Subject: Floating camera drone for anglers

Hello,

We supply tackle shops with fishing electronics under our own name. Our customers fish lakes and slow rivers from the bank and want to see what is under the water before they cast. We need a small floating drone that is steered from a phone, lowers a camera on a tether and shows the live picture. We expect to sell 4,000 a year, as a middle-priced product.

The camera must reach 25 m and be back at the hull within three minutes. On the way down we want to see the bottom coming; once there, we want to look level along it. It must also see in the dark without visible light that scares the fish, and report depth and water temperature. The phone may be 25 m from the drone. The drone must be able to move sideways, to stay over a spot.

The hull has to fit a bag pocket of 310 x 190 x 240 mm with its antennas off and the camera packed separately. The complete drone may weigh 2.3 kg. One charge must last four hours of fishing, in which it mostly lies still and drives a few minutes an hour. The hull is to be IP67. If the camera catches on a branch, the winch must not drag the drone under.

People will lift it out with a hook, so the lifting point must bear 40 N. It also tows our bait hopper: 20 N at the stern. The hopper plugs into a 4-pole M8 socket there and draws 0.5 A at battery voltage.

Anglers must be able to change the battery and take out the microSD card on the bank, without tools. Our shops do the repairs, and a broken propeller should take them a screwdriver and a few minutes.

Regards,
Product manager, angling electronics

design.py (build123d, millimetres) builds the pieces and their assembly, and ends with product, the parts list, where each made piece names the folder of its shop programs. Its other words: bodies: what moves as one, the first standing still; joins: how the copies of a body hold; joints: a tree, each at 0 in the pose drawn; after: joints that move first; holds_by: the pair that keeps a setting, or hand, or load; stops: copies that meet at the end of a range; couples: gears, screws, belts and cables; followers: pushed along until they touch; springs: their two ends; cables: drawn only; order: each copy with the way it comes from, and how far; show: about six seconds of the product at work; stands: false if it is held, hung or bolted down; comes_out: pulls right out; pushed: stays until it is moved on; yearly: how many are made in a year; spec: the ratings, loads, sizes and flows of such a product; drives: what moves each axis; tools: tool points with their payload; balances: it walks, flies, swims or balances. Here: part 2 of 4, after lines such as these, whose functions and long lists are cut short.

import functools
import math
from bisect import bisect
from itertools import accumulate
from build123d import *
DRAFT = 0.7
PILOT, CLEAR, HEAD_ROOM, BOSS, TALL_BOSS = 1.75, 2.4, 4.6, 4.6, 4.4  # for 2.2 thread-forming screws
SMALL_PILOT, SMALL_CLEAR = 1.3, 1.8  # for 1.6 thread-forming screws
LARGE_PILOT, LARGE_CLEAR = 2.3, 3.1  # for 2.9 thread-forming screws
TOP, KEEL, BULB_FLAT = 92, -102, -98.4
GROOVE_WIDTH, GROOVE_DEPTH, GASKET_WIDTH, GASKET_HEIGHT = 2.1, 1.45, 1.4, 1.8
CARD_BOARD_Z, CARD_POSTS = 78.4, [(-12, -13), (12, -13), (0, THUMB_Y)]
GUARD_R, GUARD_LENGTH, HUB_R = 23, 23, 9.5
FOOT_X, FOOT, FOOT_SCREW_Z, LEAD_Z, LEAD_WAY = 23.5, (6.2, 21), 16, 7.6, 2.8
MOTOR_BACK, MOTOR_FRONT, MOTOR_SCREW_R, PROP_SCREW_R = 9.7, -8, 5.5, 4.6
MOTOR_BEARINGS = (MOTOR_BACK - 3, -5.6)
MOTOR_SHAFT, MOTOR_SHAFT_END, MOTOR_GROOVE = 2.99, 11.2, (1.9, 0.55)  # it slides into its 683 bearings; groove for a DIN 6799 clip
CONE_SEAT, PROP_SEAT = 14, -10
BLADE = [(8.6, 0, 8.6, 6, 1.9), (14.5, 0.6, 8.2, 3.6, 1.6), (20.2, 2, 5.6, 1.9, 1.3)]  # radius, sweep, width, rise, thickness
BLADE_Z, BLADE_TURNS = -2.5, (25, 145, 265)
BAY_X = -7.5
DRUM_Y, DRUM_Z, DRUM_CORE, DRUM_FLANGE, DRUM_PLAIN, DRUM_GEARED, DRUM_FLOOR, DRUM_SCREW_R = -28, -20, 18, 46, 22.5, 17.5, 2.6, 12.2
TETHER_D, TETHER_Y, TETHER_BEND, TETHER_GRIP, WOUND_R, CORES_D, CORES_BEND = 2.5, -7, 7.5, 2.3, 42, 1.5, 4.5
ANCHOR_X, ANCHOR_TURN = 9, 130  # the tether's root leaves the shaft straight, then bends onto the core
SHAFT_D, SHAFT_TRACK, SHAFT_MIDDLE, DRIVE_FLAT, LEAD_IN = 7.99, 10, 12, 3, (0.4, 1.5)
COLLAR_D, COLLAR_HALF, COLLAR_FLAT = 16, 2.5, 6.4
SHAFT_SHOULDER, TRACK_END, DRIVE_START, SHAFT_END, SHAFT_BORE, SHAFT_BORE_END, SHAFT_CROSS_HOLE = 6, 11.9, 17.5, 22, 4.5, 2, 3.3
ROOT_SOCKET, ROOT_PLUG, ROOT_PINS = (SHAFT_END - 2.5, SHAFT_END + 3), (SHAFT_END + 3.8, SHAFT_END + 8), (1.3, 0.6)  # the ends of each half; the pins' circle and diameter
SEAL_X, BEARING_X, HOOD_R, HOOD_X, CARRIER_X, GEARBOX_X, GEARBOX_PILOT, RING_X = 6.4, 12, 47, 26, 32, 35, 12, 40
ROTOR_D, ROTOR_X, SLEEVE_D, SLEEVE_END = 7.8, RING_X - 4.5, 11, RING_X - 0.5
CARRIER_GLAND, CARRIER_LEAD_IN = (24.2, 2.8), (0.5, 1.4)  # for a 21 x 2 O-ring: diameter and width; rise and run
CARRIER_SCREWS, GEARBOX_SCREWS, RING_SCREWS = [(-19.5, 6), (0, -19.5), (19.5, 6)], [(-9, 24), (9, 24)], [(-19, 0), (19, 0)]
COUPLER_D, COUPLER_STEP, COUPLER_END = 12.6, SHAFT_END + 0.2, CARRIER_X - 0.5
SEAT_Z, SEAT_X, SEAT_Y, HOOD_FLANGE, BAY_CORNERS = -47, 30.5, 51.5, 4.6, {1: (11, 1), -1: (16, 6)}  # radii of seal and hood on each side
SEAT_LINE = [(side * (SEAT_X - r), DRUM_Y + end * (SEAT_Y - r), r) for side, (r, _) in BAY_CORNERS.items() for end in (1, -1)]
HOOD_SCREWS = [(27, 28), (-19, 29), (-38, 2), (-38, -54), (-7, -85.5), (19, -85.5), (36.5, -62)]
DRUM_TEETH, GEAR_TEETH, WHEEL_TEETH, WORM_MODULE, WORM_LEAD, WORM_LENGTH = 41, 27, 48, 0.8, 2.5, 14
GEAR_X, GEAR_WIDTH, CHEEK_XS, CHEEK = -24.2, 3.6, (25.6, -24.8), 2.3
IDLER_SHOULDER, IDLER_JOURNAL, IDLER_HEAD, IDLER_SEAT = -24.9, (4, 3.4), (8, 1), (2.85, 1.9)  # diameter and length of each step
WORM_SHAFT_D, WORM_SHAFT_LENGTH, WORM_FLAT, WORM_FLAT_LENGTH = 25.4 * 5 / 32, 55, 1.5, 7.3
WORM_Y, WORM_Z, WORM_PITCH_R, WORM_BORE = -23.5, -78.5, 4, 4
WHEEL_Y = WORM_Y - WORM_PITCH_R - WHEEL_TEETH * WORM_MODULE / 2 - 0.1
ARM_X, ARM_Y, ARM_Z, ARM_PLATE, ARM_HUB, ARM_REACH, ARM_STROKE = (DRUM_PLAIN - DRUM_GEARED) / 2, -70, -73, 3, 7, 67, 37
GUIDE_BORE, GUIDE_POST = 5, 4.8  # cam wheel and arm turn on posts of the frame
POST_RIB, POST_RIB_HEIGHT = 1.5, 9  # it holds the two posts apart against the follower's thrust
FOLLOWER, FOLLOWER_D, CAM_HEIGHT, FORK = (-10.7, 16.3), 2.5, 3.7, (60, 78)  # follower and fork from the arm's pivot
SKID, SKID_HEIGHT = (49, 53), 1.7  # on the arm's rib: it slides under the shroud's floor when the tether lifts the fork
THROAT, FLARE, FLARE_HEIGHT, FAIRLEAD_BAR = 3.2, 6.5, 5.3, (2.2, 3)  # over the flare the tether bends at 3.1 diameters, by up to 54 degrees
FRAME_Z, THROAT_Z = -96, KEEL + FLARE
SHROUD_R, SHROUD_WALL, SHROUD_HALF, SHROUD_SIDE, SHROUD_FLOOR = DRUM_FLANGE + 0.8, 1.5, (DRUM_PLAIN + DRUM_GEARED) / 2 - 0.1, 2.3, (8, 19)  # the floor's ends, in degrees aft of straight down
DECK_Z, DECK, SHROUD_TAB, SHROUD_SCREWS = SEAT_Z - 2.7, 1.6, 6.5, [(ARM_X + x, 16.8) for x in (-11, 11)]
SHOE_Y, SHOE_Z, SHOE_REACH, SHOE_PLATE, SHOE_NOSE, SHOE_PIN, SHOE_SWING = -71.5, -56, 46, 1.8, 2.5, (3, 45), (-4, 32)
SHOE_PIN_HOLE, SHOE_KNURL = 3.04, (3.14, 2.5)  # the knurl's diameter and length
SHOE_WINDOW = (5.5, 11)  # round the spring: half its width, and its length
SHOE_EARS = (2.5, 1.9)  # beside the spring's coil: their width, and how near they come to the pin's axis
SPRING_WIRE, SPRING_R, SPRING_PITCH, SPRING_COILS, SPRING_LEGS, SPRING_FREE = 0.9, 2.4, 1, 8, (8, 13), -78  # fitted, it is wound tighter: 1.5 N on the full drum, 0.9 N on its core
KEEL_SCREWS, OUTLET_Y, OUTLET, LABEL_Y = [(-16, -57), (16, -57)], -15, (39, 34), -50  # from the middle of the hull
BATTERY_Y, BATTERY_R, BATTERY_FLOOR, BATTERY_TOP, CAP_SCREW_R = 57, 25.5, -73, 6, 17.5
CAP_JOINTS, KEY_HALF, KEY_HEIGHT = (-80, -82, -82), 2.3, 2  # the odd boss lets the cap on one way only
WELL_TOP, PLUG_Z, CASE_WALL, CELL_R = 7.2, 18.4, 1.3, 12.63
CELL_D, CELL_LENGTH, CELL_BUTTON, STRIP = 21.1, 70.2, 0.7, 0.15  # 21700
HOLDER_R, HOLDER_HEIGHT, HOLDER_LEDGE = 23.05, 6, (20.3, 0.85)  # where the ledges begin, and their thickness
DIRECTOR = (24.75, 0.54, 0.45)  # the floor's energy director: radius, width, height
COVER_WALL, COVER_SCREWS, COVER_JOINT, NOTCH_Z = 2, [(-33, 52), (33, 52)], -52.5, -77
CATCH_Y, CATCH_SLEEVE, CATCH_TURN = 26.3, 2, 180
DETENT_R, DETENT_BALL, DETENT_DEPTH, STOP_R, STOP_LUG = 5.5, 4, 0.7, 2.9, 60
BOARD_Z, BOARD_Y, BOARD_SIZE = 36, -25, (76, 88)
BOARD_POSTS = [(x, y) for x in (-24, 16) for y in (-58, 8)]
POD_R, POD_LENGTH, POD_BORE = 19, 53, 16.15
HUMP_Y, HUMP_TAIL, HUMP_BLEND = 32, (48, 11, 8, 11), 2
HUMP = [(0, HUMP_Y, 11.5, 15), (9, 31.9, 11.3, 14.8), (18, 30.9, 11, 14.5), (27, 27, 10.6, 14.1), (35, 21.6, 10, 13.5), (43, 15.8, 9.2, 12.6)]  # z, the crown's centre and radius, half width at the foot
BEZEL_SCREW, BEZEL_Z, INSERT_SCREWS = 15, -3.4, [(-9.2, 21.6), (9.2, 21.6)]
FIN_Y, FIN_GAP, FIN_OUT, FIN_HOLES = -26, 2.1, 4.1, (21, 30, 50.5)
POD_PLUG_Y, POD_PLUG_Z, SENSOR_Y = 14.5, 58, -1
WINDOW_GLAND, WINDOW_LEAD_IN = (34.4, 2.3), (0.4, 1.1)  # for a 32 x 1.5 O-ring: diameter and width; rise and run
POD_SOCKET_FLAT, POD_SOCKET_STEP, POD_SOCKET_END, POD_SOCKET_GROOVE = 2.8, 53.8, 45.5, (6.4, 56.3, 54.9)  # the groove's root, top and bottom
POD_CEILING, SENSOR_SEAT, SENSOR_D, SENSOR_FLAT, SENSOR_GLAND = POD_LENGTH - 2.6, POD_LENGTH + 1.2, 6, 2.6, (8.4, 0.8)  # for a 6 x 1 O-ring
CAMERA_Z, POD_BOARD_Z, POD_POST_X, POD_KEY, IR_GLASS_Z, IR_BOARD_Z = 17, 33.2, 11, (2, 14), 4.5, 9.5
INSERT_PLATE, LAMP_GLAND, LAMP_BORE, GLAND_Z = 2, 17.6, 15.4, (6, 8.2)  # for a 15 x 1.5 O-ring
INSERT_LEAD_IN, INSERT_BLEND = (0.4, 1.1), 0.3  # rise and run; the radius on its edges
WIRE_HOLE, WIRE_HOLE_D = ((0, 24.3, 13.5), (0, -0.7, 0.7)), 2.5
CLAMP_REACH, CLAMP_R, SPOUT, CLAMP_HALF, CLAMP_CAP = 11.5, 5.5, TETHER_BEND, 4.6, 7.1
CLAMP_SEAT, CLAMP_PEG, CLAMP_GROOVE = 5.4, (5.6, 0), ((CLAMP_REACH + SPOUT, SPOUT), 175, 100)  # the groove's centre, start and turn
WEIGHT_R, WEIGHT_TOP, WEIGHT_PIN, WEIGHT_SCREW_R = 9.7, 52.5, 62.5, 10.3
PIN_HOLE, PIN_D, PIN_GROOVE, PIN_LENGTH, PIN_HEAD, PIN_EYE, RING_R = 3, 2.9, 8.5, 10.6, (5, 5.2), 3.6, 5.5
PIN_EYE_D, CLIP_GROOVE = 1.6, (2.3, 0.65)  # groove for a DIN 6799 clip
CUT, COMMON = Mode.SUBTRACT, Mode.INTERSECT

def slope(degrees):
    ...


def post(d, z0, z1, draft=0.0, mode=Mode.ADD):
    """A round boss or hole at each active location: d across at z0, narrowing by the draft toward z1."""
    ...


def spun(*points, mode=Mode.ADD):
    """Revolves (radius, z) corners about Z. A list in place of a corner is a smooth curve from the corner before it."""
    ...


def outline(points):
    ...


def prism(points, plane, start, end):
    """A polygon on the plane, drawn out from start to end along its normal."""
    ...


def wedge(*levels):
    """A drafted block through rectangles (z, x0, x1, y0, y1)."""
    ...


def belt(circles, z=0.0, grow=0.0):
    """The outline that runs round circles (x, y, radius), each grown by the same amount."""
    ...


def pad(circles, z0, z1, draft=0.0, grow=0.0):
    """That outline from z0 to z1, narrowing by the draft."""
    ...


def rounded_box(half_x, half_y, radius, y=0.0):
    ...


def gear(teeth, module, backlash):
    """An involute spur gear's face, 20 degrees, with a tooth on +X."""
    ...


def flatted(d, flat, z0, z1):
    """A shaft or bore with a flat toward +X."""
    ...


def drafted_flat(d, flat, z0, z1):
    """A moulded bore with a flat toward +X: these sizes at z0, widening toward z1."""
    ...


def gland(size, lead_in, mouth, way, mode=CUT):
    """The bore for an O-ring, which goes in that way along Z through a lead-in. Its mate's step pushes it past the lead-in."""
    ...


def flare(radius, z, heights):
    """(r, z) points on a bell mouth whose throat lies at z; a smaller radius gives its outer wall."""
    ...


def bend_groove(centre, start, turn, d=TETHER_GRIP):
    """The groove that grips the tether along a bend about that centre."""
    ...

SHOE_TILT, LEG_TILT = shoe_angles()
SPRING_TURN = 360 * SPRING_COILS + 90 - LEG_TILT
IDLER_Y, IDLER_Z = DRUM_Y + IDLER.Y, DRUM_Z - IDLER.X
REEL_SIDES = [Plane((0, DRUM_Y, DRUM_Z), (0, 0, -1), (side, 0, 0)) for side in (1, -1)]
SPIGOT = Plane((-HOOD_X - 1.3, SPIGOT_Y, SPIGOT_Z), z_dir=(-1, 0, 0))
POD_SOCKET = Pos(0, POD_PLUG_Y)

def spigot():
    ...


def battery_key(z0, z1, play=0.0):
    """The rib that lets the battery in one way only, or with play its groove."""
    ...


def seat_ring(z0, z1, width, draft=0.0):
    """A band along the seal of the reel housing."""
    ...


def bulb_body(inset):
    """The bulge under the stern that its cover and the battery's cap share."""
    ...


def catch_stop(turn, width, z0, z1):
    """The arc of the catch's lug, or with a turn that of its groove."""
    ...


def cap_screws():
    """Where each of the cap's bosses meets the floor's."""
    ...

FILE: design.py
def battery_floor(welded):
    """As moulded it has an energy director. The ultrasonic weld melts that into the case's rim and into the gap round the lip."""
    lip, seat, (r, width, height) = BATTERY_R - CASE_WALL - (0 if welded else 0.1), HOLDER_R + 0.1, DIRECTOR
    director = [] if welded else [(r + width / 2, BATTERY_FLOOR), (r, BATTERY_FLOOR + height), (r - width / 2, BATTERY_FLOOR)]
    with BuildPart() as floor:
        spun((0, BATTERY_FLOOR - 2), (BATTERY_R, BATTERY_FLOOR - 2), (BATTERY_R, BATTERY_FLOOR), *director, (lip, BATTERY_FLOOR), (lip - 0.01, BATTERY_FLOOR + 1.05),
             (24, BATTERY_FLOOR + 1.4), (seat + 0.15, BATTERY_FLOOR + 1.4), (seat, BATTERY_FLOOR + 1.05), (seat, BATTERY_FLOOR), (0, BATTERY_FLOOR))
        add(battery_key(BATTERY_FLOOR - 2, BATTERY_FLOOR))
        with Locations((0, BATTERY_R + 0.35)):
            post(1.5, BATTERY_FLOOR, BATTERY_FLOOR + 1.6, 3)
        for spot in cap_screws():
            with Locations(spot):
                post(BOSS, 0, BATTERY_FLOOR - 2 - spot.position.Z, -DRAFT)
                post(PILOT, 0, 5.6, mode=CUT)
    return floor.part


def make_battery_floor():
    return battery_floor(True)


def make_cell_holder():
    """One goes on each end of the cells and keeps them apart. The cells seat on its ledges and their ends stay free for the welder."""
    start, thick = HOLDER_LEDGE
    with BuildPart() as ledge:
        post(2 * HOLDER_R, 0, -thick)
        add(wedge((0, start, 25, -10, 10), (-thick, start, 25, -10, 10)), mode=COMMON)
    with BuildPart() as holder:
        post(2 * HOLDER_R, 0, HOLDER_HEIGHT, 0.55)
        with PolarLocations(CELL_R, 3, 30):
            post(CELL_D + 0.02, 0, HOLDER_HEIGHT, -0.55, CUT)
            add(wedge((0, 6, 12, -6, 6), (HOLDER_HEIGHT, 6, 12, -6.1, 6.1)), mode=CUT)
        with PolarLocations(0, 3):  # the leads run up through these
            add(pad([(-7.4, 19.2, 1.2), (7.4, 19.2, 1.2), (0, 15.6, 2), (-2.6, 19.8, 1.9), (2.6, 19.8, 1.9)], 0, HOLDER_HEIGHT, -0.55), mode=CUT)
        with PolarLocations(0, 3, 30):
            add(ledge.part)
    return holder.part


def make_battery_cap():
    with BuildPart() as room:
        with Locations(Pos(0, BATTERY_Y) * Rot(0, 0, 45)):
            post(2 * BATTERY_R - 3.6, BATTERY_FLOOR - 1, KEEL, DRAFT)
        add(bulb_body(COVER_WALL), mode=COMMON)
        with Locations((0, BATTERY_Y)), Locations(*cap_screws()):
            post(HEAD_ROOM + 3.2, 0, -20, -DRAFT, CUT)
    with BuildPart() as cap:
        with Locations(Pos(0, BATTERY_Y) * Rot(0, 0, 45)):
            post(2 * BATTERY_R, BATTERY_FLOOR - 2, KEEL, DRAFT)
        add(wedge(*((z, less - KEY_HALF, KEY_HALF - less, BATTERY_Y + 20, BATTERY_Y + BATTERY_R + KEY_HEIGHT - less) for z, less in ((BATTERY_FLOOR - 2, 0), (KEEL, 0.35)))))
        add(bulb_body(0), mode=COMMON)
        add(room.part, mode=CUT)
        with Locations((0, BATTERY_Y)), Locations(*cap_screws()):
            post(HEAD_ROOM, -2, -20, -DRAFT, CUT)
            post(CLEAR, 0, -2, mode=CUT)
    return cap.part


def make_battery_catch():
    with BuildPart() as catch:
        add(pad([(-3, 3, 6), (3, 3, 6), (0, -2.2, 2.4)], 0, -3.8, 8))
        add(catch_stop(0, 2, 0, 1.4))
        post(HEAD_ROOM, 0.15 - CATCH_SLEEVE, -3.8, mode=CUT)
        post(3.2, 0, -CATCH_SLEEVE, mode=CUT)  # turns on a 3 mm sleeve
        with Locations((0, 0, DETENT_BALL / 2 - DETENT_DEPTH)), PolarLocations(DETENT_R, 2):  # the ball's dimples, shut and open
            Sphere(DETENT_BALL / 2, mode=CUT)
    return catch.part


# ---- Thrusters

def motor_screws():
    return PolarLocations(MOTOR_SCREW_R, 3, 60)


def foot_back(half, reach):
    """All behind the foot's drafted face, that far to the sides and toward the hull."""
    tip = FOOT[1] + 1
    return wedge(*((z, FOOT_X - thick, reach, -half, half) for z, thick in ((-tip, 1.98), (LEAD_Z, 2.3), (tip, 1.9))))

def make_guard():
    end, taper = GUARD_LENGTH / 2, slope(DRAFT)
    front, back = (LEAD_Z + end) * taper, (end - LEAD_Z) * taper
    with BuildPart() as guard:
        spun((GUARD_R - front, -end), (GUARD_R, LEAD_Z), (GUARD_R - back, end), (GUARD_R - 1.7 + back, end), (GUARD_R - 1.7, LEAD_Z), (GUARD_R - 1.7 + front, -end))
        spun((0, end), (HUB_R - 0.05, end), (HUB_R, LEAD_Z), (HUB_R - 0.05, 5.5), (0, 5.5))
        for turn, half in ((0, 2.7), (120, 2.1), (240, 2.1)):
            section = [(-half, LEAD_Z), (0.8 - half, 4.5), (half - 0.8, 4.5), (half, LEAD_Z), (half - 0.8, end), (0.8 - half, end)]
            add(prism(section, Plane.YZ, HUB_R - 0.9, GUARD_R - 1).rotate(Axis.Z, turn))
        with BuildSketch(Plane.YZ.offset(FOOT_X)):
            Ellipse(*FOOT)
        add(extrude(amount=-3, mode=Mode.PRIVATE) & foot_back(FOOT[0] + 1, FOOT_X + 1))
        post(16.5, MOTOR_BACK, 4, -DRAFT, CUT)
        post(6.6, MOTOR_BACK, end, mode=CUT)
        half = LEAD_WAY / 2
        add(wedge((LEAD_Z, 7, GUARD_R - 2.6, -half, half), (4, 7, GUARD_R - 2.5, -half - 0.05, half + 0.05)), mode=CUT)  # the lead drops in with its motor
        with motor_screws():
            post(2.2, MOTOR_BACK, end, mode=CUT)
        with Locations(Plane.YZ):
            with Locations((0, LEAD_Z)):
                post(LEAD_WAY, 6, FOOT_X, mode=CUT)
            with Locations((0, FOOT_SCREW_Z), (0, -FOOT_SCREW_Z)):
                post(LARGE_CLEAR, FOOT_X - 3, FOOT_X, mode=CUT)
    return guard.part


def make_motor_cone():
    base = GUARD_LENGTH / 2
    with BuildPart() as cone:
        spun((0, base), (HUB_R - 0.05, base), [(8.3, 15.2), (5.6, 18.6), (2, 20.8)], (0, 21))
        with motor_screws():
            post(4.2, CONE_SEAT, 22, -DRAFT, CUT)
            post(2.2, base, CONE_SEAT, mode=CUT)
        post(4, base, 19, 2, CUT)
        with PolarLocations(MOTOR_SCREW_R, 3):
            post(3.6, base, base + 3.6, 3, CUT)
    return cone.part


def blade_line(row, hand, reach):
    """Points across a blade at one radius, from -reach to reach of its half width."""
    radius, sweep, width, rise, _ = row
    return [Vector(radius, hand * (sweep + f * width / 2), BLADE_Z + f * rise / 2) for f in (-reach, 0, reach)]


def propeller(hand):
    wires = []
    for row in BLADE:
        (a, middle, b), edge, crown = blade_line(row, hand, 1), Vector(0, 0, 0.4), Vector(0, 0, row[4] / 2)
        wires.append(Wire([Edge.make_three_point_arc(a + edge, middle + crown, b + edge), Edge.make_line(b + edge, b - edge),
                           Edge.make_three_point_arc(b - edge, middle - crown, a - edge), Edge.make_line(a - edge, a + edge)]))
    blade = Solid.make_loft(wires)
    with BuildPart() as prop:
        spun((0, 3.5), (HUB_R + 0.15, 3.5), (HUB_R + 0.03, MOTOR_FRONT), [(7.8, -12), (4.6, -16.8), (1, -20.8)], (0, -20.8))
        add([blade.rotate(Axis.Z, turn) for turn in BLADE_TURNS])
        post(16.3, MOTOR_FRONT, 3.5, -0.55, CUT)
        with PolarLocations(PROP_SCREW_R, 2):
            post(4.2, PROP_SEAT, -22, -DRAFT, CUT)
            post(2.2, MOTOR_FRONT, PROP_SEAT, mode=CUT)
        post(2.6, MOTOR_FRONT, -17.5, 1, CUT)
        with PolarLocations(PROP_SCREW_R, 2, 90):
            post(4.2, MOTOR_FRONT, MOTOR_FRONT - 4, 6, CUT)
    return prop.part


def make_right_propeller():
    return propeller(1)


def make_left_propeller():
    return propeller(-1)


def make_thruster_stator():
    (back, front), seat = MOTOR_BEARINGS, 3.496
    with BuildPart() as stator:
        spun((seat, MOTOR_BACK), (8.2, MOTOR_BACK), (8.2, 5.6), (4.2, 5.6), (4.2, 4.2), (6.5, 4), (6.5, front + 0.6), (4.2, front), (seat, front),
             (seat, front + 3), (2.9, front + 3), (2.9, back), (seat, back))
        with motor_screws():
            post(2, MOTOR_BACK, 5.6, mode=CUT)
    return stator.part


def make_thruster_rotor():
    """Its shaft slides through both bearings. Its shoulder and its clip each bear on one inner ring, and take the thrust."""
    r, neck, start = MOTOR_SHAFT / 2, MOTOR_GROOVE[0] / 2, MOTOR_BACK + 0.08
    end = start + MOTOR_GROOVE[1]
    with BuildPart() as rotor:
        spun((0, MOTOR_FRONT), (8.1, MOTOR_FRONT), (8.1, 5), (6.8, 5), (6.8, -6), (2.1, -6), (2.1, MOTOR_BEARINGS[1]), (r, MOTOR_BEARINGS[1]),
             (r, start), (neck, start), (neck, end), (r, end), (r, MOTOR_SHAFT_END - 0.3), (r - 0.3, MOTOR_SHAFT_END), (0, MOTOR_SHAFT_END))
        with PolarLocations(PROP_SCREW_R, 2):
            post(2, MOTOR_FRONT, -6, mode=CUT)
    return rotor.part


# ---- Reel and tether guide

def hood_body(inset):
    """The reel housing's room, or with an inset that far into its wall."""
    r, foot = HOOD_R + inset, SEAT_Z - 1
    lean = (DRUM_Z - foot) * slope(1)
    with BuildPart() as body:
        with BuildSketch(Plane.YZ):
            with BuildLine():
                ThreePointArc((DRUM_Y - r, DRUM_Z), (DRUM_Y, DRUM_Z + r), (DRUM_Y + r, DRUM_Z))
                Polyline((DRUM_Y + r, DRUM_Z), (DRUM_Y + r + lean, foot), (DRUM_Y - r - lean, foot), (DRUM_Y - r, DRUM_Z))
            make_face()
        extrude(amount=40, both=True)
        x = HOOD_X + inset
        add(wedge((foot, -x, x, -90, 40), (foot + 90, 1 - x, x - 1, -90, 40)), mode=COMMON)
        for side, (_, radius) in BAY_CORNERS.items():
            fillet([e for e in body.edges() if e.bounding_box().size.X < 2 and e.bounding_box().max.Z > foot + 1 and side * e.center().X > 0], radius + inset)
    return body.part


def on_seat(x, y):
    """The point of the housing's seal that is nearest to one outside it."""
    r = BAY_CORNERS[1 if x > 0 else -1][0]
    across, along = SEAT_X - r, SEAT_Y - r
    centre = Vector(max(-across, min(x, across)), DRUM_Y + max(-along, min(y - DRUM_Y, along)))
    return tuple(centre + (Vector(x, y) - centre).normalized() * r)[:2]


def make_reel_housing():
    foot = SEAT_Z - 1
    with BuildPart() as housing:
        add(hood_body(2))
        add(pad(SEAT_LINE, foot, foot + HOOD_FLANGE, 1, 2.1))
        add([pad([(x, y, 3.7), (*on_seat(x, y), 4.2)], foot, foot + HOOD_FLANGE, 1) for x, y in HOOD_SCREWS])
        with Locations((-BAY_X, 0)), Locations(*BOARD_POSTS):
            post(TALL_BOSS, BOARD_Z, 5, -0.55)
            post(PILOT, BOARD_Z, BOARD_Z - 10, mode=CUT)
        with Locations(*REEL_SIDES):
            post(28.2, CARRIER_X, HOOD_X, -1)
            with Locations(*CARRIER_SCREWS):
                post(BOSS, CARRIER_X, HOOD_X, -1)
                post(PILOT, CARRIER_X, CARRIER_X - 5, mode=CUT)
            post(21.2, 20, CARRIER_X, -0.05, CUT)
            gland(CARRIER_GLAND, CARRIER_LEAD_IN, CARRIER_X, -1)
        with Locations(SPIGOT):  # the air leaves here, so that the bay floods to the waterline
            spigot()
        add(hood_body(0), mode=CUT)
        add(seat_ring(foot, SEAT_Z + GROOVE_DEPTH, GROOVE_WIDTH), mode=CUT)
        with Locations(*HOOD_SCREWS):
            post(CLEAR, foot, foot + HOOD_FLANGE, mode=CUT)
    return housing.part


def make_housing_gasket():
    """Its nibs are wider than the groove and keep it there."""
    with BuildPart() as gasket:
        add(seat_ring(0, GASKET_HEIGHT, GASKET_WIDTH))
        with Locations(*(belt(SEAT_LINE) @ ((k + 0.5) / 16) for k in range(16))):
            post(GROOVE_WIDTH + 0.3, GASKET_HEIGHT, GASKET_HEIGHT - 1.1)
    return gasket.part


def make_bearing_carrier():
    """The seal faces the water, and the bearing runs dry behind it."""
    step, r = CARRIER_X - CARRIER_LEAD_IN[1], CARRIER_GLAND[0] / 2 - 0.1
    with BuildPart() as carrier:
        add(pad([(*at, r) for spots, r in ((CARRIER_SCREWS, 3.6), (GEARBOX_SCREWS, 4.5), (RING_SCREWS, 3.4)) for at in spots], CARRIER_X, GEARBOX_X))
        spun((0, SEAL_X), (9.9, SEAL_X), (10.2, SEAL_X + 0.8), (10.45, step - 3), (10.5, step), (r - 0.05, step), (r, CARRIER_X), (0, CARRIER_X))
        spun((0, SEAL_X), (8.8, SEAL_X), (8.53, SEAL_X + 0.6), (8.47, SEAL_X + 5), (0, SEAL_X + 5), mode=CUT)  # shaft seal 10 x 17 x 5
        spun((0, SEAL_X + 5), (8.2, SEAL_X + 5), (7.97, BEARING_X), (7.97, BEARING_X + 5), (0, BEARING_X + 5), mode=CUT)  # bearing 688
        post(14.4, BEARING_X + 5, CARRIER_X, 1, CUT)
        post(GEARBOX_PILOT + 0.04, CARRIER_X, GEARBOX_X, mode=CUT)  # centres the gearbox by its boss
        with Locations(*CARRIER_SCREWS):
            post(CLEAR, CARRIER_X, GEARBOX_X, mode=CUT)
        with Locations(*GEARBOX_SCREWS):
            post(3.4, CARRIER_X, GEARBOX_X, mode=CUT)
        with Locations(*RING_SCREWS):
            post(BOSS, RING_X, GEARBOX_X, -1)
            post(PILOT, RING_X, RING_X - 5.6, mode=CUT)
    return carrier.part


def drum_half(geared):
    """The two halves shut the shaft's collar in between them, and grip the tether's root in a groove that leads it onto the core."""
    width, hand = (DRUM_GEARED, 1) if geared else (DRUM_PLAIN, -1)
    outer = -GEAR_X if geared else width + 2
    with BuildPart() as half:
        spun((0, 0), (DRUM_CORE, 0), (DRUM_CORE + 0.25, width), (DRUM_FLANGE - 1, width), (DRUM_FLANGE, width + 0.6), (DRUM_FLANGE, width + 2), (0, width + 2))
        if geared:
            extrude(Pos(0, 0, width + 2) * gear(DRUM_TEETH, 1, 0.12), outer - width - 2, (0, 0, 1))
        post(2 * DRUM_CORE - 4, DRUM_FLOOR, outer, -DRAFT, CUT)
        post(COLLAR_D + 3.2, COLLAR_HALF + 1.6, DRUM_FLOOR, -1)
        post(SHAFT_MIDDLE + 3.4, SHAFT_SHOULDER - 0.2, DRUM_FLOOR, -1)
        post(SHAFT_MIDDLE + 0.15, 0, SHAFT_SHOULDER, mode=CUT)
        add(flatted(COLLAR_D + 0.2, COLLAR_FLAT + 0.02, 0, COLLAR_HALF + 0.05), mode=CUT)
        with Locations(Plane.YZ):
            post(TETHER_GRIP, 0, -ANCHOR_X, mode=CUT)
        add(bend_groove((-ANCHOR_X, -hand * TETHER_BEND), 90 if geared else 270 - ANCHOR_TURN, ANCHOR_TURN), mode=CUT)
        with PolarLocations(DRUM_SCREW_R, 3):
            if geared:
                add(pad([(0, 0, BOSS / 2), (-5, 0, 1)], SHAFT_SHOULDER - 0.2, DRUM_FLOOR, -1) - Solid.make_cylinder(SHAFT_MIDDLE / 2 + 1, 8, Plane((-DRUM_SCREW_R, 0, 0))))
            post(PILOT if geared else CLEAR, 0, 6, mode=CUT)
        with PolarLocations(32, 8):
            post(10, width, width + 2, mode=CUT)
    return half.part


def make_drum_half():
    return drum_half(False)


def make_geared_drum_half():
    return drum_half(True)


def make_drum_shaft():
    """The collar locates the drum and drives it by its flat. The seals' tracks are thicker than the journals, so that no bearing or flat passes over a track or lip.
    The tether comes in through the cross hole on the collar's round side, and the resin on its flat side."""
    r, track, middle, collar, bore, (rise, run) = SHAFT_D / 2, SHAFT_TRACK / 2, SHAFT_MIDDLE / 2, COLLAR_D / 2, SHAFT_BORE / 2, LEAD_IN
    end = [(collar, COLLAR_HALF - 0.3), (collar - 0.3, COLLAR_HALF), (middle, COLLAR_HALF), (middle, SHAFT_SHOULDER - 0.3), (middle - 0.3, SHAFT_SHOULDER), (track, SHAFT_SHOULDER),
           (track, TRACK_END - run), (track - rise, TRACK_END), (r, TRACK_END), (r, SHAFT_END - 1), (r - 0.5, SHAFT_END), (0, SHAFT_END)]
    with BuildPart() as shaft:
        spun(*((x, -z) for x, z in reversed(end)), *end)
        spun((0, -SHAFT_END), (bore, -SHAFT_END), (bore, SHAFT_BORE_END), (0, SHAFT_BORE_END + bore * slope(20)), mode=CUT)
        for flat, z0, z1 in ((COLLAR_FLAT, -COLLAR_HALF, COLLAR_HALF), (DRIVE_FLAT, DRIVE_START, SHAFT_END), (DRIVE_FLAT, -SHAFT_END, -DRIVE_START)):
            add(wedge((z0, flat, 9, -9, 9), (z1, flat, 9, -9, 9)), mode=CUT)
        with Locations(Plane.YZ):
            post(SHAFT_CROSS_HOLE, -9, 9, mode=CUT)
    return shaft.part


def sleeve_slot():
    return wedge((ROOT_PLUG[1] - 1, -6, 0, -1.4, 1.4), (SLEEVE_END, -6.6, 0, -1.55, 1.55))


def make_rotor_sleeve():
    """It carries the root's plug on the slip ring's rotor. Going down the carrier's bore it finds the shaft's flat first, which lines the pins up and drives the rotor.
    The plug is wired to the rotor on the bench, and pushed home through the slot."""
    lip, start, end = (ROOT_SOCKET[1] + 0.1, ROOT_PLUG[0]), DRIVE_START, SLEEVE_END
    with BuildPart() as sleeve:
        post(SLEEVE_D, end, start, 0.55)
        post(6, *lip, mode=CUT)
        add([drafted_flat(8.06, DRIVE_FLAT + 0.03, lip[0], start), drafted_flat(7.6, 2.84, lip[1], ROTOR_X)], mode=CUT)
        spun((0, start), (4.7, start), (3, start + 1.7), (0, start + 1.7), mode=CUT)
        post(ROTOR_D + 0.04, ROTOR_X, end, -0.55, CUT)
        add(sleeve_slot(), mode=CUT)
    return sleeve.part


def coupler_bore(z0, z1):
    """It takes the drum's shaft on one side of the step and the gearmotor's 6 mm D shaft on the other."""
    return flatted(8.1, DRIVE_FLAT + 0.04, z0, COUPLER_STEP) + flatted(6.1, 2.54, COUPLER_STEP, z1)


def make_coupler():
    with BuildPart() as coupler:
        post(COUPLER_D, DRIVE_START, COUPLER_END)
        add(coupler_bore(DRIVE_START, COUPLER_END), mode=CUT)
    return coupler.part


def guide_gear(hub, start, end, bore):
    with BuildPart() as wheel:
        extrude(gear(GEAR_TEETH, 1, 0.12), GEAR_WIDTH, (0, 0, 1))
        spun((0, 1.8), (10.2, 1.8), (10.3, GEAR_WIDTH), (0, GEAR_WIDTH), mode=CUT)
        post(hub, start, end)
        add(bore, mode=CUT)
    return wheel.part


def make_idler_gear():
    (d, length), start = IDLER_JOURNAL, IDLER_SHOULDER - GEAR_X
    return guide_gear(IDLER_HEAD[0], start + 0.15, start + length - 0.15, Solid.make_cylinder(d / 2 + 0.1, 6, Plane.XY.offset(-1)))


def make_worm_gear():
    return guide_gear(7.4, -0.3, GEAR_WIDTH + 0.5, flatted(4.1, WORM_FLAT + 0.06, -1, 5))


def make_idler_pin():
    """Its shoulder bears on the frame's cheek, and a clip behind the cheek keeps it there."""
    (journal, long), (head, high), (seat, deep), (neck, wide) = IDLER_JOURNAL, IDLER_HEAD, IDLER_SEAT, CLIP_GROOVE
    end = -deep - wide - 1
    with BuildPart() as pin:
        spun((0, end), (seat / 2 - 0.2, end), (seat / 2, end + 0.2), (seat / 2, -deep - wide), (neck / 2, -deep - wide), (neck / 2, -deep), (seat / 2, -deep), (seat / 2, 0),
             (journal / 2, 0), (journal / 2, long), (head / 2, long), (head / 2, long + high), (0, long + high))
    return pin.part


def make_worm_shaft():
    with BuildPart() as shaft:
        post(WORM_SHAFT_D, 0, WORM_SHAFT_LENGTH)
        add(wedge((0, WORM_FLAT, 3, -3, 3), (WORM_FLAT_LENGTH, WORM_FLAT, 3, -3, 3)), mode=CUT)
    return shaft.part


def make_worm():
    tip, root = WORM_PITCH_R + WORM_MODULE, WORM_PITCH_R - 1.25 * WORM_MODULE
    width = lambda r: WORM_LEAD / 4 + (r - WORM_PITCH_R) * slope(20)
    section = Face(outline([(root, 0, -width(root)), (tip + 0.2, 0, -width(tip + 0.2)), (tip + 0.2, 0, width(tip + 0.2)), (root, 0, width(root))]))
    groove = Solid.sweep(section, Wire([Edge.make_helix(WORM_LEAD, WORM_LEAD, WORM_PITCH_R)]), is_frenet=True)
    with BuildPart() as worm:
        post(2 * tip, -WORM_LENGTH / 2, WORM_LENGTH / 2)
        for turn in range(-4, 4):
            add(Pos(0, 0, turn * WORM_LEAD) * groove, mode=CUT)
        post(WORM_BORE, -WORM_LENGTH / 2, WORM_LENGTH / 2, mode=CUT)
    return worm.part


def cam_track(way):
    """Half of the heart: where the follower runs while the fork crosses the drum one way, at an even pace.
    The follower stands to starboard of the wheel's axis, so that in hoisting the gentler flanks work against the tether's side pull."""
    pivot, points = Vector(ARM_X, ARM_Y - WHEEL_Y), []
    for part in (k / 12 - 0.5 for k in range(13)):
        swing = math.degrees(math.atan(ARM_STROKE * part / ARM_REACH))
        points.append((pivot + Vector(FOLLOWER).rotate(Axis.Z, swing)).rotate(Axis.Z, -180 * part if way > 0 else 180 * (part - 1)))
    return Edge.make_spline(points)


def heart(offset):
    """All that lies within the follower's track, grown by the offset."""
    tracks = {way: cam_track(way) for way in (1, -1)}
    outward = lambda way, t: (tracks[way] % t).rotate(Axis.Z, 90 * way)
    corner = lambda t: tracks[1] @ t + (outward(1, t) + outward(-1, t)) * offset / (1 + outward(1, t).dot(outward(-1, t)))
    return Face(Wire([Edge.make_spline([corner(0), *(track @ (k / 14) + outward(way, k / 14) * offset for k in range(1, 14)), corner(1)]) for way, track in tracks.items()]))


def make_cam_wheel():
    with BuildPart() as wheel:
        extrude(Pos(0, 0, -1.5) * gear(WHEEL_TEETH, WORM_MODULE, 0.36), 3, (0, 0, 1))
        spun((4.2, -1.5), (16.5, -1.5), (16.4, -0.3), (4.2, -0.3), mode=CUT)
        post(8.4, -0.3, -5.5, 1)
        groove = FOLLOWER_D / 2 + 0.12
        for offset, mode in ((groove + 1.15, Mode.ADD), (groove, CUT), (-groove, Mode.ADD), (-groove - 1.15, CUT)):
            extrude(Pos(0, 0, 1.5) * heart(offset), CAM_HEIGHT, (0, 0, 1), mode=mode)
        post(GUIDE_BORE, -5.5, 1.5, mode=CUT)
        post(6.4, 1.5, 1.5 + CAM_HEIGHT, mode=CUT)
    return wheel.part


def make_guide_arm():
    """The tether snaps into its fork from the side."""
    (root, tip), top = FORK, ARM_PLATE
    side = flare(FLARE, top, (0, -FLARE_HEIGHT / 2, -FLARE_HEIGHT))
    skid = [(SKID[0] - 1, top + 0.5), *((y, top + SKID_HEIGHT) for y in SKID)]
    with BuildPart() as slot:
        with BuildSketch(Plane.XZ.offset(-root)) as section:
            with BuildLine():
                ThreePointArc(*side)
                Polyline(side[2], (0, side[2][1]), (0, top), side[0])
            make_face()
        extrude(amount=root - tip)
        revolve(section.sketch, Axis((0, root, 0), (0, 0, -1)), 90)
        mirror(about=Plane.YZ)
    with BuildPart() as arm:
        add(pad([(0, 0, 4), (*FOLLOWER, 3.2), (0, root - 4, 3)], top, 0))
        add(pad(rounded_box(5.3, (tip - root) / 2 + 2.5, 1.5, (root + tip) / 2 - 2.5), top, top - FLARE_HEIGHT, 1))
        add(prism([(3, top), (3, top + 3.5), (24, top + 3.2), (38, top + 1.2), *skid, (root - 4, top)], Plane.YZ, -5, 5) & wedge((top, -1, 1, 0, root), (top + 4, -0.9, 0.9, 0, root)))
        post(8, top, ARM_HUB, 1)
        post(GUIDE_BORE, 0, ARM_HUB, mode=CUT)
        with Locations(FOLLOWER):
            post(6, top, top + 1.6, 1)
            post(FOLLOWER_D - 0.08, 0, top + 1.6, mode=CUT)
        add(slot.part, mode=CUT)
        with Locations((0, tip - 1.2)), PolarLocations(2.05, 2):
            post(2, top, top - 2)
    return arm.part


def frame_holes(side):
    """The holes (y, z, diameter, inner x) in one cheek of the guide frame."""
    return [(WORM_Y, WORM_Z, 4.2, 0)] + [(IDLER_Y, IDLER_Z, 3, 22)] * (side < 0)


def make_guide_frame():
    """Its cheeks reach up to the reel housing, which holds it down when the pod is wound against it."""
    floor, top, front, back = FRAME_Z + 2, SEAT_Z - 1.15, IDLER_Y - 4.4, TETHER_Y + 4
    keel_screws, throat = [(x - BAY_X, y) for x, y in KEEL_SCREWS], -BAY_X
    port, starboard = CHEEK_XS[0] + CHEEK, CHEEK_XS[1] - CHEEK
    corners = [(port - 3, back, 3), (starboard + 3, back, 3), (starboard + 3, front, 3), (ARM_X, ARM_Y, 3.5), (*keel_screws[1], port - keel_screws[1][0])]
    with BuildPart() as frame:
        add(pad(corners, floor, FRAME_Z, 45))
        for side, x in zip((1, -1), CHEEK_XS):
            add(wedge((floor, x - side * 0.3, x + side * CHEEK, front, back), (top, x + side * 0.16, x + side * (CHEEK - 0.46), front + 0.5, WORM_Y + 7)))
            x = side * (WORM_LENGTH / 2 + 0.1)
            add(wedge((floor, x, x + side * 2.4, WORM_Y - 4.4, WORM_Y + 4.4), (WORM_Z + 4, x + side * 0.2, x + side * 2.2, WORM_Y - 3.8, WORM_Y + 3.8)))
            for y, z, d, inner in frame_holes(side):
                with Locations(Plane.YZ * Pos(y, z)):
                    post(d, side * inner, side * 32, mode=CUT)
        add(pad([(0, WHEEL_Y, POST_RIB / 2), (ARM_X, ARM_Y, POST_RIB / 2)], floor, floor + POST_RIB_HEIGHT, DRAFT))
        for at, d, shoulder, end in (((0, WHEEL_Y), 7.6, WORM_Z - 5.6, WORM_Z + 1.75), ((ARM_X, ARM_Y), 5.9, ARM_Z - 0.05, ARM_Z + ARM_HUB + 0.15)):
            with Locations(at):
                post(d, shoulder, floor, -1)
                post(GUIDE_POST, shoulder, end)
                post(PILOT, end, end - 7, mode=CUT)
                post(d - 2.8, FRAME_Z, WORM_Z - 8, 1, CUT)
        with Locations(*keel_screws):
            post(BOSS, floor + 5, floor, -1)
            post(PILOT, FRAME_Z, floor + 5, mode=CUT)
        add(pad([(throat, TETHER_Y, 7.2), (throat, back + 5, 7.2)], FRAME_Z, floor), mode=CUT)
        add([pad([(x, WORM_Y - 5, 1.3), (x, WORM_Y + 5, 1.3)], FRAME_Z, floor) for x in (-4, 0, 4, 13, 17, 21)], mode=CUT)  # the bay is rinsed through these
    return frame.part


def make_drum_shroud():
    """It carries the housing's wall on under the drum. Its sides close on the flanges' rims, so that no slack turn gets over them or to the gears,
    and the tether leaves through the window behind its floor. The floor begins behind the shoe's nose, which a full or loose winding presses down past it.
    Its x counts from the middle of the winding."""
    top, bottom, out = DECK_Z + DECK, DRUM_Z - SHROUD_R - SHROUD_WALL, SHROUD_HALF + SHROUD_SIDE
    belly = bottom - SHROUD_WALL  # beside the shoe the sides alone bear its spring's moment
    side_view = [(-46.3, -35), (-47.1, top), (-48.6, top), (-48.4, -60), (-20, belly), (6, belly), (12, bottom), (20, bottom), (48.4, -53), (48.6, top), (47.1, top), (46.3, -35)]
    tab = SHOE_Y - SPRING_R - SPRING_WIRE / 2
    with BuildPart() as shroud:
        side = prism([(DRUM_Y + y, z) for y, z in side_view], Plane.YZ, SHROUD_HALF, out)
        add(side & wedge(*((z, SHROUD_HALF + less, out - less, -80, 25) for z, less in ((belly - 1, 0.24), (DECK_Z, 0), (top, 0), (-34, 0.15)))))
        mirror(about=Plane.YZ)
        with Locations(Plane.YZ * Pos(DRUM_Y, DRUM_Z)):
            post(2 * SHROUD_R, -out, out, mode=CUT)
        with BuildSketch(Plane.YZ * Pos(DRUM_Y, DRUM_Z)):
            SlotArc(Edge.make_circle(SHROUD_R + SHROUD_WALL / 2 + 0.02, start_angle=270 + SHROUD_FLOOR[0], end_angle=270 + SHROUD_FLOOR[1]), SHROUD_WALL - 0.1)
        extrude(amount=SHROUD_HALF + 0.6, both=True)
        for y0, y1, half in ((-48.6, -38, out - 1), (-50.2, -46, 14), (40.5, 48.6, out - 1)):
            add(wedge(*((z, -half, half, DRUM_Y + y0, DRUM_Y + y1) for z in (DECK_Z, top))))
        add(wedge((DECK_Z, -SHROUD_TAB - 0.15, SHROUD_TAB + 0.15, tab - 2, tab + 0.14), (SHOE_Z - SPRING_LEGS[0] - 1, 0.2 - SHROUD_TAB, SHROUD_TAB - 0.2, tab - 1.8, tab - 0.02)))
        with Locations(*((x - ARM_X, y) for x, y in SHROUD_SCREWS)):
            post(CLEAR, DECK_Z, top, mode=CUT)
        with Locations(Plane.YZ * Pos(SHOE_Y, SHOE_Z)):
            post(SHOE_PIN_HOLE, -out, out, mode=CUT)
    return shroud.part

def make_pressure_shoe():
    """Its nose keeps the turns on the drum, so that a slack tether is pushed out of the outlet. Its lugs meet the shroud's deck just past the bare core.
    Two ears keep the spring in the middle of the pin, where its fixed leg bears on the shroud's tab."""
    half, thick, (window, length), (ear, near) = SHROUD_HALF - 0.7, SHOE_PLATE / 2, SHOE_WINDOW, SHOE_EARS
    with BuildPart() as shoe:
        with Locations(Plane.YZ * Pos(SHOE_REACH, 0)):
            post(2 * SHOE_NOSE, -half, half)
        split(bisect_by=Plane.XY, keep=Keep.TOP)
        add(wedge((-thick, -half, half, 3, SHOE_REACH + SHOE_NOSE), (0, -half, half, 3, SHOE_REACH + SHOE_NOSE)))
        add(wedge((0, -half, half, 3, SHOE_REACH), (thick, -half, half, 3, SHOE_REACH)))
        add(wedge(*((z, -window - ear, window + ear, near, length) for z in (-thick, thick))))
        add(wedge((-thick, -window, window, 0, length), (thick, -window, window, 0, length)), mode=CUT)
        for side in (1, -1):
            knuckle = Plane.YZ * pad([(0, 0, 3.2), (6.3, 3, 1.2), (7.6, 0, 0.8)], -20, 20)
            add(knuckle & wedge(*((z, side * (half - 2.6 + less), side * (half + 0.55 - less), -4, 10) for z, less in ((-3.3, 0.05), (0, 0), (4.3, 0.06)))))
        with Locations(Plane.YZ):
            post(SHOE_PIN[0] + 0.2, -20, 20, mode=CUT)
    return shoe.part


def spring_line():
    """The centre line of the shoe's spring, from the leg on the shroud's tab to the one under the shoe."""
    height = SPRING_PITCH * SPRING_TURN / 360
    coil = Pos(0, 0, height / 2) * Rot(0, 180, 0) * Edge.make_helix(SPRING_PITCH, height, SPRING_R)
    return [Edge.make_line(coil @ 0 - Vector(0, SPRING_LEGS[0]), coil @ 0), coil, Edge.make_line(coil @ 1, coil @ 1 + Vector(SPRING_LEGS[1], 0).rotate(Axis.Z, LEG_TILT))]


def make_shoe_spring():
    line = spring_line()
    with BuildPart() as spring:
        with BuildSketch(Plane(line[0] @ 0, z_dir=line[0] % 0)):
            Circle(SPRING_WIRE / 2)
        sweep(path=Wire(line), transition=Transition.TRANSFORMED)
    return spring.part


def bell(inset):
    """The room within the outlet's bell mouth, or with an inset that far into its wall. Its axis lies along Y."""
    radius = FLARE - inset
    curve = flare(radius, 0, (-radius, 0, FLARE_HEIGHT * radius / FLARE))
    lip, rim = flare(FLARE, 0, (-FLARE, FLARE_HEIGHT))
    with BuildPart() as body:
        with Locations(Rot(90, 0, 0)):
            spun((0, -FLARE), lip, curve[0], curve[1:], rim, (0, FLARE_HEIGHT))
    return body.part


def make_fairlead():
    """One of the two halves of the bell mouth. They are laid round the tether, whose plug passes no closed eye."""
    (thick, high), side, top = FAIRLEAD_BAR, OUTLET[0] / 2, THROAT_Z - FRAME_Z
    end = [(side + 1.8, top), (side + 1.8, top + high), (side - 0.1, top + high), (side - 0.1, FLARE)]
    with BuildPart() as half:
        add(bell(1.8))
        split(bisect_by=Plane.XY, keep=Keep.TOP)
        add(prism([*end, *((-x, y) for x, y in reversed(end))], Plane.XY, 0, thick))
        add(bell(0), mode=CUT)
    return half.part


# ---- Camera pod and weight

def hump(inset, rows):
    wires = []
    for z, y, r, half in rows:
        r, half, foot = r - inset, half - inset, 6
        lean = math.atan2(half - r, y - foot)
        shoulder = Vector(r * math.cos(lean), y + r * math.sin(lean), z)
        corners = [Vector(-shoulder.X, shoulder.Y, z), Vector(-half, foot, z), Vector(half, foot, z), shoulder]
        wires.append(Wire([Edge.make_three_point_arc(shoulder, (0, y + r, z), corners[0]), *(Edge.make_line(a, b) for a, b in zip(corners, corners[1:]))]))
    return Solid.make_loft(wires)


def insert_plate(play):
    """The lamp insert's plate, that much smaller than its seat."""
    z, y, r, half = HUMP[0]
    with BuildPart() as plate:
        add(hump(1.5 + play, [(z, y, r, half), (INSERT_PLATE, y - 0.05, r - 0.07, half - 0.07)]))
        post(2 * (POD_R + play), 0, INSERT_PLATE, mode=CUT)
    return plate.part


def pod_rooms():
    """The camera's room in the barrel, and in the hump the insert's seat, the lamp's sealed bore and two wet pockets beside it."""
    within, r = hump(2.1, [(0.96 * z, y - (z / 45) ** 2, r, half) for z, y, r, half in HUMP]), LAMP_GLAND / 2
    with BuildPart() as pockets:
        add(within)
        post(2 * POD_R, 0, 42, -DRAFT, CUT)
        with Locations((0, HUMP_Y)):
            post(LAMP_GLAND + 2.8, 0, 42, -0.55, CUT)
        add(wedge((0, -2.5, 2.5, 0, HUMP_Y), (42, -3, 3, 0, HUMP_Y)), mode=CUT)
        with Locations(*INSERT_SCREWS):
            post(3.8, 0, 42, -0.55, CUT)
        add(wedge((0, -20, 20, 0, HUMP_Y - 6), (42, -20, 20, 0, HUMP_Y - 7)), mode=COMMON)
    with BuildPart() as lamp:
        with Locations((0, HUMP_Y)):
            post(LAMP_BORE, GLAND_Z[1], 42, DRAFT)
            add(Pos(0, -HUMP_Y) * within, mode=COMMON)
            spun((0, 0), (r + 0.35, 0), (r + 0.35, INSERT_PLATE), (r + 0.05, INSERT_PLATE + 1), (r - 0.02, GLAND_Z[1]), (0, GLAND_Z[1]))
        add([insert_plate(0), pockets.part])
    with BuildPart() as camera:
        spun((0, 0), (POD_BORE + 0.03, 0), (15.7, 42), [(13.6, 48), (8, POD_CEILING)], (0, POD_CEILING))
        gland(WINDOW_GLAND, WINDOW_LEAD_IN, 0, 1, Mode.ADD)
        with Locations((POD_POST_X, 0), (-POD_POST_X, 0)):
            post(TALL_BOSS, POD_BOARD_Z + 1.2, POD_LENGTH, -1, CUT)
        half, reach = POD_KEY[0] / 2, POD_KEY[1]  # this rib clocks the board as it goes down the bore
        add(wedge((6, 0.3 - half, half - 0.3, -POD_R, -reach - 0.4), (POD_LENGTH, -half - 0.2, half + 0.2, -POD_R, 0.2 - reach)), mode=CUT)
    return [lamp.part, camera.part]


def bezel_screws():
    return GridLocations(2 * BEZEL_SCREW, 2 * BEZEL_SCREW, 2, 2)


def pod_moulding():
    """The pod's body before it is drilled."""
    side_view = Plane((0, 0, 0), (0, 0, 1), (-1, 0, 0))
    with BuildPart() as body:
        spun((0, 0), (POD_R, 0), (18.4, 42), [(15.6, 50), (8, POD_LENGTH)], (0, POD_LENGTH))
        add(hump(0, [*HUMP, HUMP_TAIL]))
        on_barrel = lambda e: all(math.hypot((e @ t).X, (e @ t).Y) < POD_R + 0.02 for t in (0, 0.5, 1))
        fillet([e for e in body.edges().filter_by(GeomType.BSPLINE) if on_barrel(e)], HUMP_BLEND)
        with bezel_screws():
            post(5.8, 0, 11, 1)
        with Locations(POD_SOCKET):
            post(12, POD_PLUG_Z, 38, -DRAFT)
        with Locations((0, SENSOR_Y)):
            post(10.6, SENSOR_SEAT, POD_LENGTH - 1, -2)
        fin = side_view * pad([(FIN_HOLES[0], FIN_Y, 4.2), (FIN_HOLES[-1], FIN_Y, 4.2), (FIN_HOLES[0] - 0.6, -14, 4.2), (FIN_HOLES[-1] - 5.5, -12, 4.2)], -10, 10)
        for side in (1, -1):
            add(fin & prism([(side * (FIN_GAP - 0.15), -8), (side * (FIN_OUT + 0.15), -8), (side * (FIN_OUT - 0.1), -32), (side * (FIN_GAP + 0.1), -32)], Plane.XY, 0, 60))
        add(pod_rooms(), mode=CUT)
        with bezel_screws():
            post(PILOT + 0.1, 0, 7.5, 1, CUT)
        with Locations(*INSERT_SCREWS):
            post(SMALL_PILOT + 0.08, INSERT_PLATE, 8.2, 1, CUT)
        with Locations((POD_POST_X, 0), (-POD_POST_X, 0)):
            post(PILOT + 0.15, POD_BOARD_Z, POD_BOARD_Z + 10, 1, CUT)
        with Locations(POD_SOCKET):  # M8 panel socket: an O-ring seals in the round bore, and the flat takes the torque of the plug's nut
            add(drafted_flat(7.76, POD_SOCKET_FLAT + 0.01, 43, POD_SOCKET_STEP - 0.2), mode=CUT)
            spun((0, POD_PLUG_Z), (4.45, POD_PLUG_Z), (4.02, POD_PLUG_Z - 1.2), (3.99, POD_SOCKET_STEP - 0.2), (0, POD_SOCKET_STEP - 0.2), mode=CUT)
        with Locations((0, SENSOR_Y)):  # the sensor's flange closes on an O-ring
            add(drafted_flat(SENSOR_D + 0.1, SENSOR_FLAT + 0.04, POD_CEILING - 1, SENSOR_SEAT - SENSOR_GLAND[1] - 0.6), mode=CUT)
            post(SENSOR_D + 0.2, SENSOR_SEAT, SENSOR_SEAT - SENSOR_GLAND[1] - 0.6, mode=CUT)
            post(SENSOR_GLAND[0], SENSOR_SEAT, SENSOR_SEAT - SENSOR_GLAND[1], mode=CUT)
    return body.part


def make_pod_body():
    with BuildPart() as body:
        add(pod_moulding())
        with Locations(*(Plane.YZ * Pos(FIN_Y, z) for z in FIN_HOLES)):
            post(PIN_HOLE, -6, 6, mode=CUT)
        with Locations(Plane(WIRE_HOLE[0], z_dir=WIRE_HOLE[1])):
            post(WIRE_HOLE_D, -3, 14, mode=CUT)
    return body.part


def make_pod_window():
    r, step = WINDOW_GLAND[0] / 2 - 0.1, WINDOW_LEAD_IN[1]
    with BuildPart() as window:
        spun((0, -6), (0.5, -6), [(8.4, -5), (16.3, -1.8)], (POD_R, -1.8), (POD_R, 0), (r, 0), (r - 0.03, step), (16.02, step), (15.98, step + 3.2), (15.5, step + 4), (14.3, step + 4),
             (14.2, -0.5), [(7.4, -3.1), (0.5, -4)], (0, -4))
    return window.part


def make_pod_bezel():
    with BuildPart() as bezel:
        spun((16.6, -1.8), (16.9, BEZEL_Z), (20, BEZEL_Z), (20.6, BEZEL_Z + 0.7), (20.6, 0), (POD_R + 0.1, 0), (POD_R + 0.1, -1.8))
        with bezel_screws():
            post(5.8, 0, BEZEL_Z, 1)
        post(2 * POD_R + 0.2, -1.8, 0, mode=CUT)
        with bezel_screws():
            post(CLEAR - 0.1, 0, BEZEL_Z, mode=CUT)
    return bezel.part


def make_lens_shroud():
    with BuildPart() as shroud:
        spun((7.03, -1.2), (8, -1.2), (14, 1.2), (14, 2.4), (8.2, 0.2), (8.1, 2), (7.03, 2))
    return shroud.part


def make_lamp_insert():
    """The water presses its plate onto a ledge. An O-ring seals its spigot, and its screws stay outside the seal."""
    (rise, run), root = INSERT_LEAD_IN, LAMP_BORE / 2 - 0.09
    knee = root - (IR_BOARD_Z - run - GLAND_Z[0]) * slope(0.55)
    with BuildPart() as insert:
        add(insert_plate(0.1))
        with BuildSketch(Plane.XZ.offset(-HUMP_Y)) as seat:  # the O-ring slides on over its lead-in
            Polygon((0, GLAND_Z[0]), (root, GLAND_Z[0]), (knee, IR_BOARD_Z - run), (knee - rise, IR_BOARD_Z), (0, IR_BOARD_Z), align=None)
            fillet([v for v in seat.vertices() if v.X > 0 and v.Y > GLAND_Z[1]], INSERT_BLEND)
        revolve(axis=Axis((0, HUMP_Y, 0), (0, 0, 1)))
        with Locations((0, HUMP_Y)):
            post(LAMP_GLAND - 0.2, INSERT_PLATE, GLAND_Z[0], 0.55)
            post(16.2, 0, IR_GLASS_Z, 19, CUT)
            post(13.1, 0, IR_GLASS_Z + 1.5, mode=CUT)  # the water presses the glass onto this step
            post(11.6, IR_GLASS_Z + 1.5, IR_BOARD_Z, -DRAFT, CUT)
        with Locations(*INSERT_SCREWS):
            post(SMALL_CLEAR, 0, INSERT_PLATE, mode=CUT)
            post(3.2, 0, 1, mode=CUT)
    return insert.part


def clamp_half(way):
    """The pin runs along Z at the origin. The cord comes in from +X and leaves toward +Y, in a bend that passes well clear of the screw."""
    with BuildPart() as half:
        with Locations((CLAMP_REACH, 0)):
            Sphere(CLAMP_R, rotation=(0, 0, 225))
            post(9.2, 0, way * CLAMP_HALF, 1)
            spun((0, 0), (4.05, 0), (4, way * (CLAMP_CAP - 0.5)), (3.5, way * CLAMP_CAP), (0, way * CLAMP_CAP))
            with Locations(Plane.YZ, Plane.ZX):
                post(4.6, 0, SPOUT)
        add(pad([(0, 0, 3.8), (CLAMP_REACH - 3, 0, 3.2)], 0, way * (FIN_GAP - 0.2)))
        split(bisect_by=Plane.XY, keep=Keep.TOP if way > 0 else Keep.BOTTOM)
        add(bend_groove(*CLAMP_GROOVE), mode=CUT)
        with Locations((CLAMP_REACH, 0)), PolarLocations(2.8, 3, 170, 110, endpoint=True):
            post(1.9, 0, way * 4, 2, CUT)
        post(3.1, -2, 2, mode=CUT)
    return half.part


def make_cord_clamp():
    with BuildPart() as clamp:
        add(clamp_half(1))
        with Locations((CLAMP_REACH, 0)):
            post(SMALL_PILOT, 0, 6.2, mode=CUT)
        with Locations(CLAMP_PEG):
            post(1.4, 0, -1, 3)
    return clamp.part


def make_clamp_lid():
    with BuildPart() as lid:
        add(clamp_half(-1))
        with Locations((CLAMP_REACH, 0)):
            post(SMALL_CLEAR, 0, -CLAMP_SEAT, mode=CUT)
            post(3.4, -CLAMP_SEAT, -CLAMP_CAP, mode=CUT)
        with Locations(CLAMP_PEG):
            post(1.5, 0, -1.15, mode=CUT)
    return lid.part


def weight_screws():
    return PolarLocations(WEIGHT_SCREW_R, 3, 30)


def make_weight_case():
    with BuildPart() as case:
        spun((0, 2.5), (0.5, 2.5), [(6.5, 5.2), (9.25, 11.6)], (WEIGHT_R, WEIGHT_TOP), (0, WEIGHT_TOP))
        for turn in (0, 90):
            feet = prism([(-8.9, 12), (-8.6, 0.8), (-7.8, 0), (-6.8, 0), (0, 3), (6.8, 0), (7.8, 0), (8.6, 0.8), (8.9, 12)], Plane.XZ, -2, 2)
            add((feet & wedge((0, -10, 10, -0.6, 0.6), (12, -10, 10, -0.75, 0.75))).rotate(Axis.Z, turn))
        with weight_screws():
            spun((0, WEIGHT_TOP), (2.1, WEIGHT_TOP), (2, WEIGHT_TOP - 6), [(1.4, WEIGHT_TOP - 7.4), (0, WEIGHT_TOP - 8)])
            post(SMALL_PILOT, WEIGHT_TOP, WEIGHT_TOP - 5.4, mode=CUT)
        spun((0, 3.9), (0.5, 3.9), [(5.5, 6.2), (7.85, 11.7)], (WEIGHT_R - 1.4, WEIGHT_TOP), (0, WEIGHT_TOP), mode=CUT)
    return case.part


def make_weight_cap():
    with BuildPart() as cap:
        post(2 * WEIGHT_R, WEIGHT_TOP, WEIGHT_TOP + 2)
        with weight_screws():
            post(4.2, WEIGHT_TOP, WEIGHT_TOP + 2)
            post(SMALL_CLEAR, WEIGHT_TOP, WEIGHT_TOP + 2, mode=CUT)
        lug = Plane.YZ * pad([(0, WEIGHT_PIN, 4.2), (-5.5, WEIGHT_TOP + 1.6, 1), (5.5, WEIGHT_TOP + 1.6, 1)], -10, 10)
        for side in (1, -1):
            add(lug & wedge((WEIGHT_TOP + 1, side * (FIN_GAP - 0.1), side * (FIN_OUT + 0.1), -9, 9), (WEIGHT_PIN + 5, side * (FIN_GAP + 0.05), side * (FIN_OUT - 0.05), -9, 9)))
        with Locations(Plane.YZ * Pos(0, WEIGHT_PIN)):
            post(3.05, -6, 6, mode=CUT)
    return cap.part


# ---- Circuit boards

def make_main_board():
    with BuildPart() as board:
        with BuildSketch():
            with Locations((0, BOARD_Y)):
                RectangleRounded(*BOARD_SIZE, 3)
            with Locations(*BOARD_POSTS):
                Circle(CLEAR / 2, mode=CUT)
        extrude(amount=1.6)
    return board.part


CARD_BOARD = [(-16, -3), (-16, -44), (-6, -52), (6, -52), (16, -44), (16, -3)]
LAMP_BOARD_R, IR_BOARD_R, POD_BOARD_R = 7, 7.5, 15


def make_card_board():
    with BuildPart() as board:
        with BuildSketch():
            Polygon(*CARD_BOARD, align=None)
            with Locations(*CARD_POSTS):
                Circle(CLEAR / 2, mode=CUT)
        extrude(amount=1.6)
    return board.part


def round_board(radius, thickness):
    with BuildPart() as board:
        post(2 * radius, 0, thickness)
    return board.part


def make_lamp_board():
    return round_board(LAMP_BOARD_R, 1.2)


def make_infrared_board():
    return round_board(IR_BOARD_R, 1.2)


def make_pod_board():
    with BuildPart() as board:
        with BuildSketch():
            Circle(POD_BOARD_R)
            with Locations((POD_POST_X, 0), (-POD_POST_X, 0)):
                Circle(CLEAR / 2, mode=CUT)
            with Locations((0, POD_KEY[1] + 1.2)):
                RectangleRounded(POD_KEY[0] + 0.5, 3, 0.6, mode=CUT)
        extrude(amount=1.2)
    return board.part


# ---- Bought parts

def pan_screw(d, length, head, height, tip):
    with BuildPart() as screw:
        spun((0, -length), (tip[0] / 2, -length), (d / 2, tip[1] - length), (d / 2, 0), (head / 2, 0), (head / 2, 0.5 * height), (0.32 * head, height), (0, height))
        with Locations((0, 0, height)), PolarLocations(0, 2, 0, 180):
            Box(0.55 * head, 0.13 * head, height, mode=CUT)
    return screw.part


@functools.cache
def tapping_screw(d, length):
    return pan_screw(d, length, 1.9 * d, 0.83 * d, (0.2 * d, 0.8 * d))


@functools.cache
def machine_screw(d, length):
    return pan_screw(d, length, {2: 4, 3: 5.6}[d], 0.8 * d, (0.76 * d, 0.12 * d))


@functools.cache
def ring(inner, outer, z0, z1):
    with BuildPart() as part:
        spun((inner / 2, z0), (outer / 2, z0), (outer / 2, z1), (inner / 2, z1))
    return part.part


@functools.cache
def o_ring(bore, cord):
    with BuildPart() as part:
        Torus((bore + cord) / 2, cord / 2)
    return part.part


@functools.cache
def dowel(d, length):
    with BuildPart() as pin:
        spun((0, 0), (0.4 * d, 0), (d / 2, 0.1 * d), (d / 2, length - 0.1 * d), (0.4 * d, length), (0, length))
    return pin.part


def make_shoe_pin():
    """A bought hinge pin. Its plain length slips through shroud and shoe, and its straight knurl bites into the shroud's port side."""
    (d, length), (knurl, band) = SHOE_PIN, SHOE_KNURL
    with BuildPart() as pin:
        add(dowel(d, length))
        spun((0, length - band - 0.3), (d / 2, length - band - 0.3), (knurl / 2, length - band), (knurl / 2, length - 0.4), (0, length - 0.4))
    return pin.part


def make_pivot_pin():
    r, neck, end = PIN_D / 2, CLIP_GROOVE[0] / 2, -PIN_GROOVE - CLIP_GROOVE[1]
    with BuildPart() as pin:
        spun((0, -PIN_LENGTH), (r - 0.3, -PIN_LENGTH), (r, 0.3 - PIN_LENGTH), (r, end), (neck, end), (neck, -PIN_GROOVE), (r, -PIN_GROOVE),
             (r, 0), (2.8, 0), (2.8, 1.2), (2, 2), (0, 2))
    return pin.part
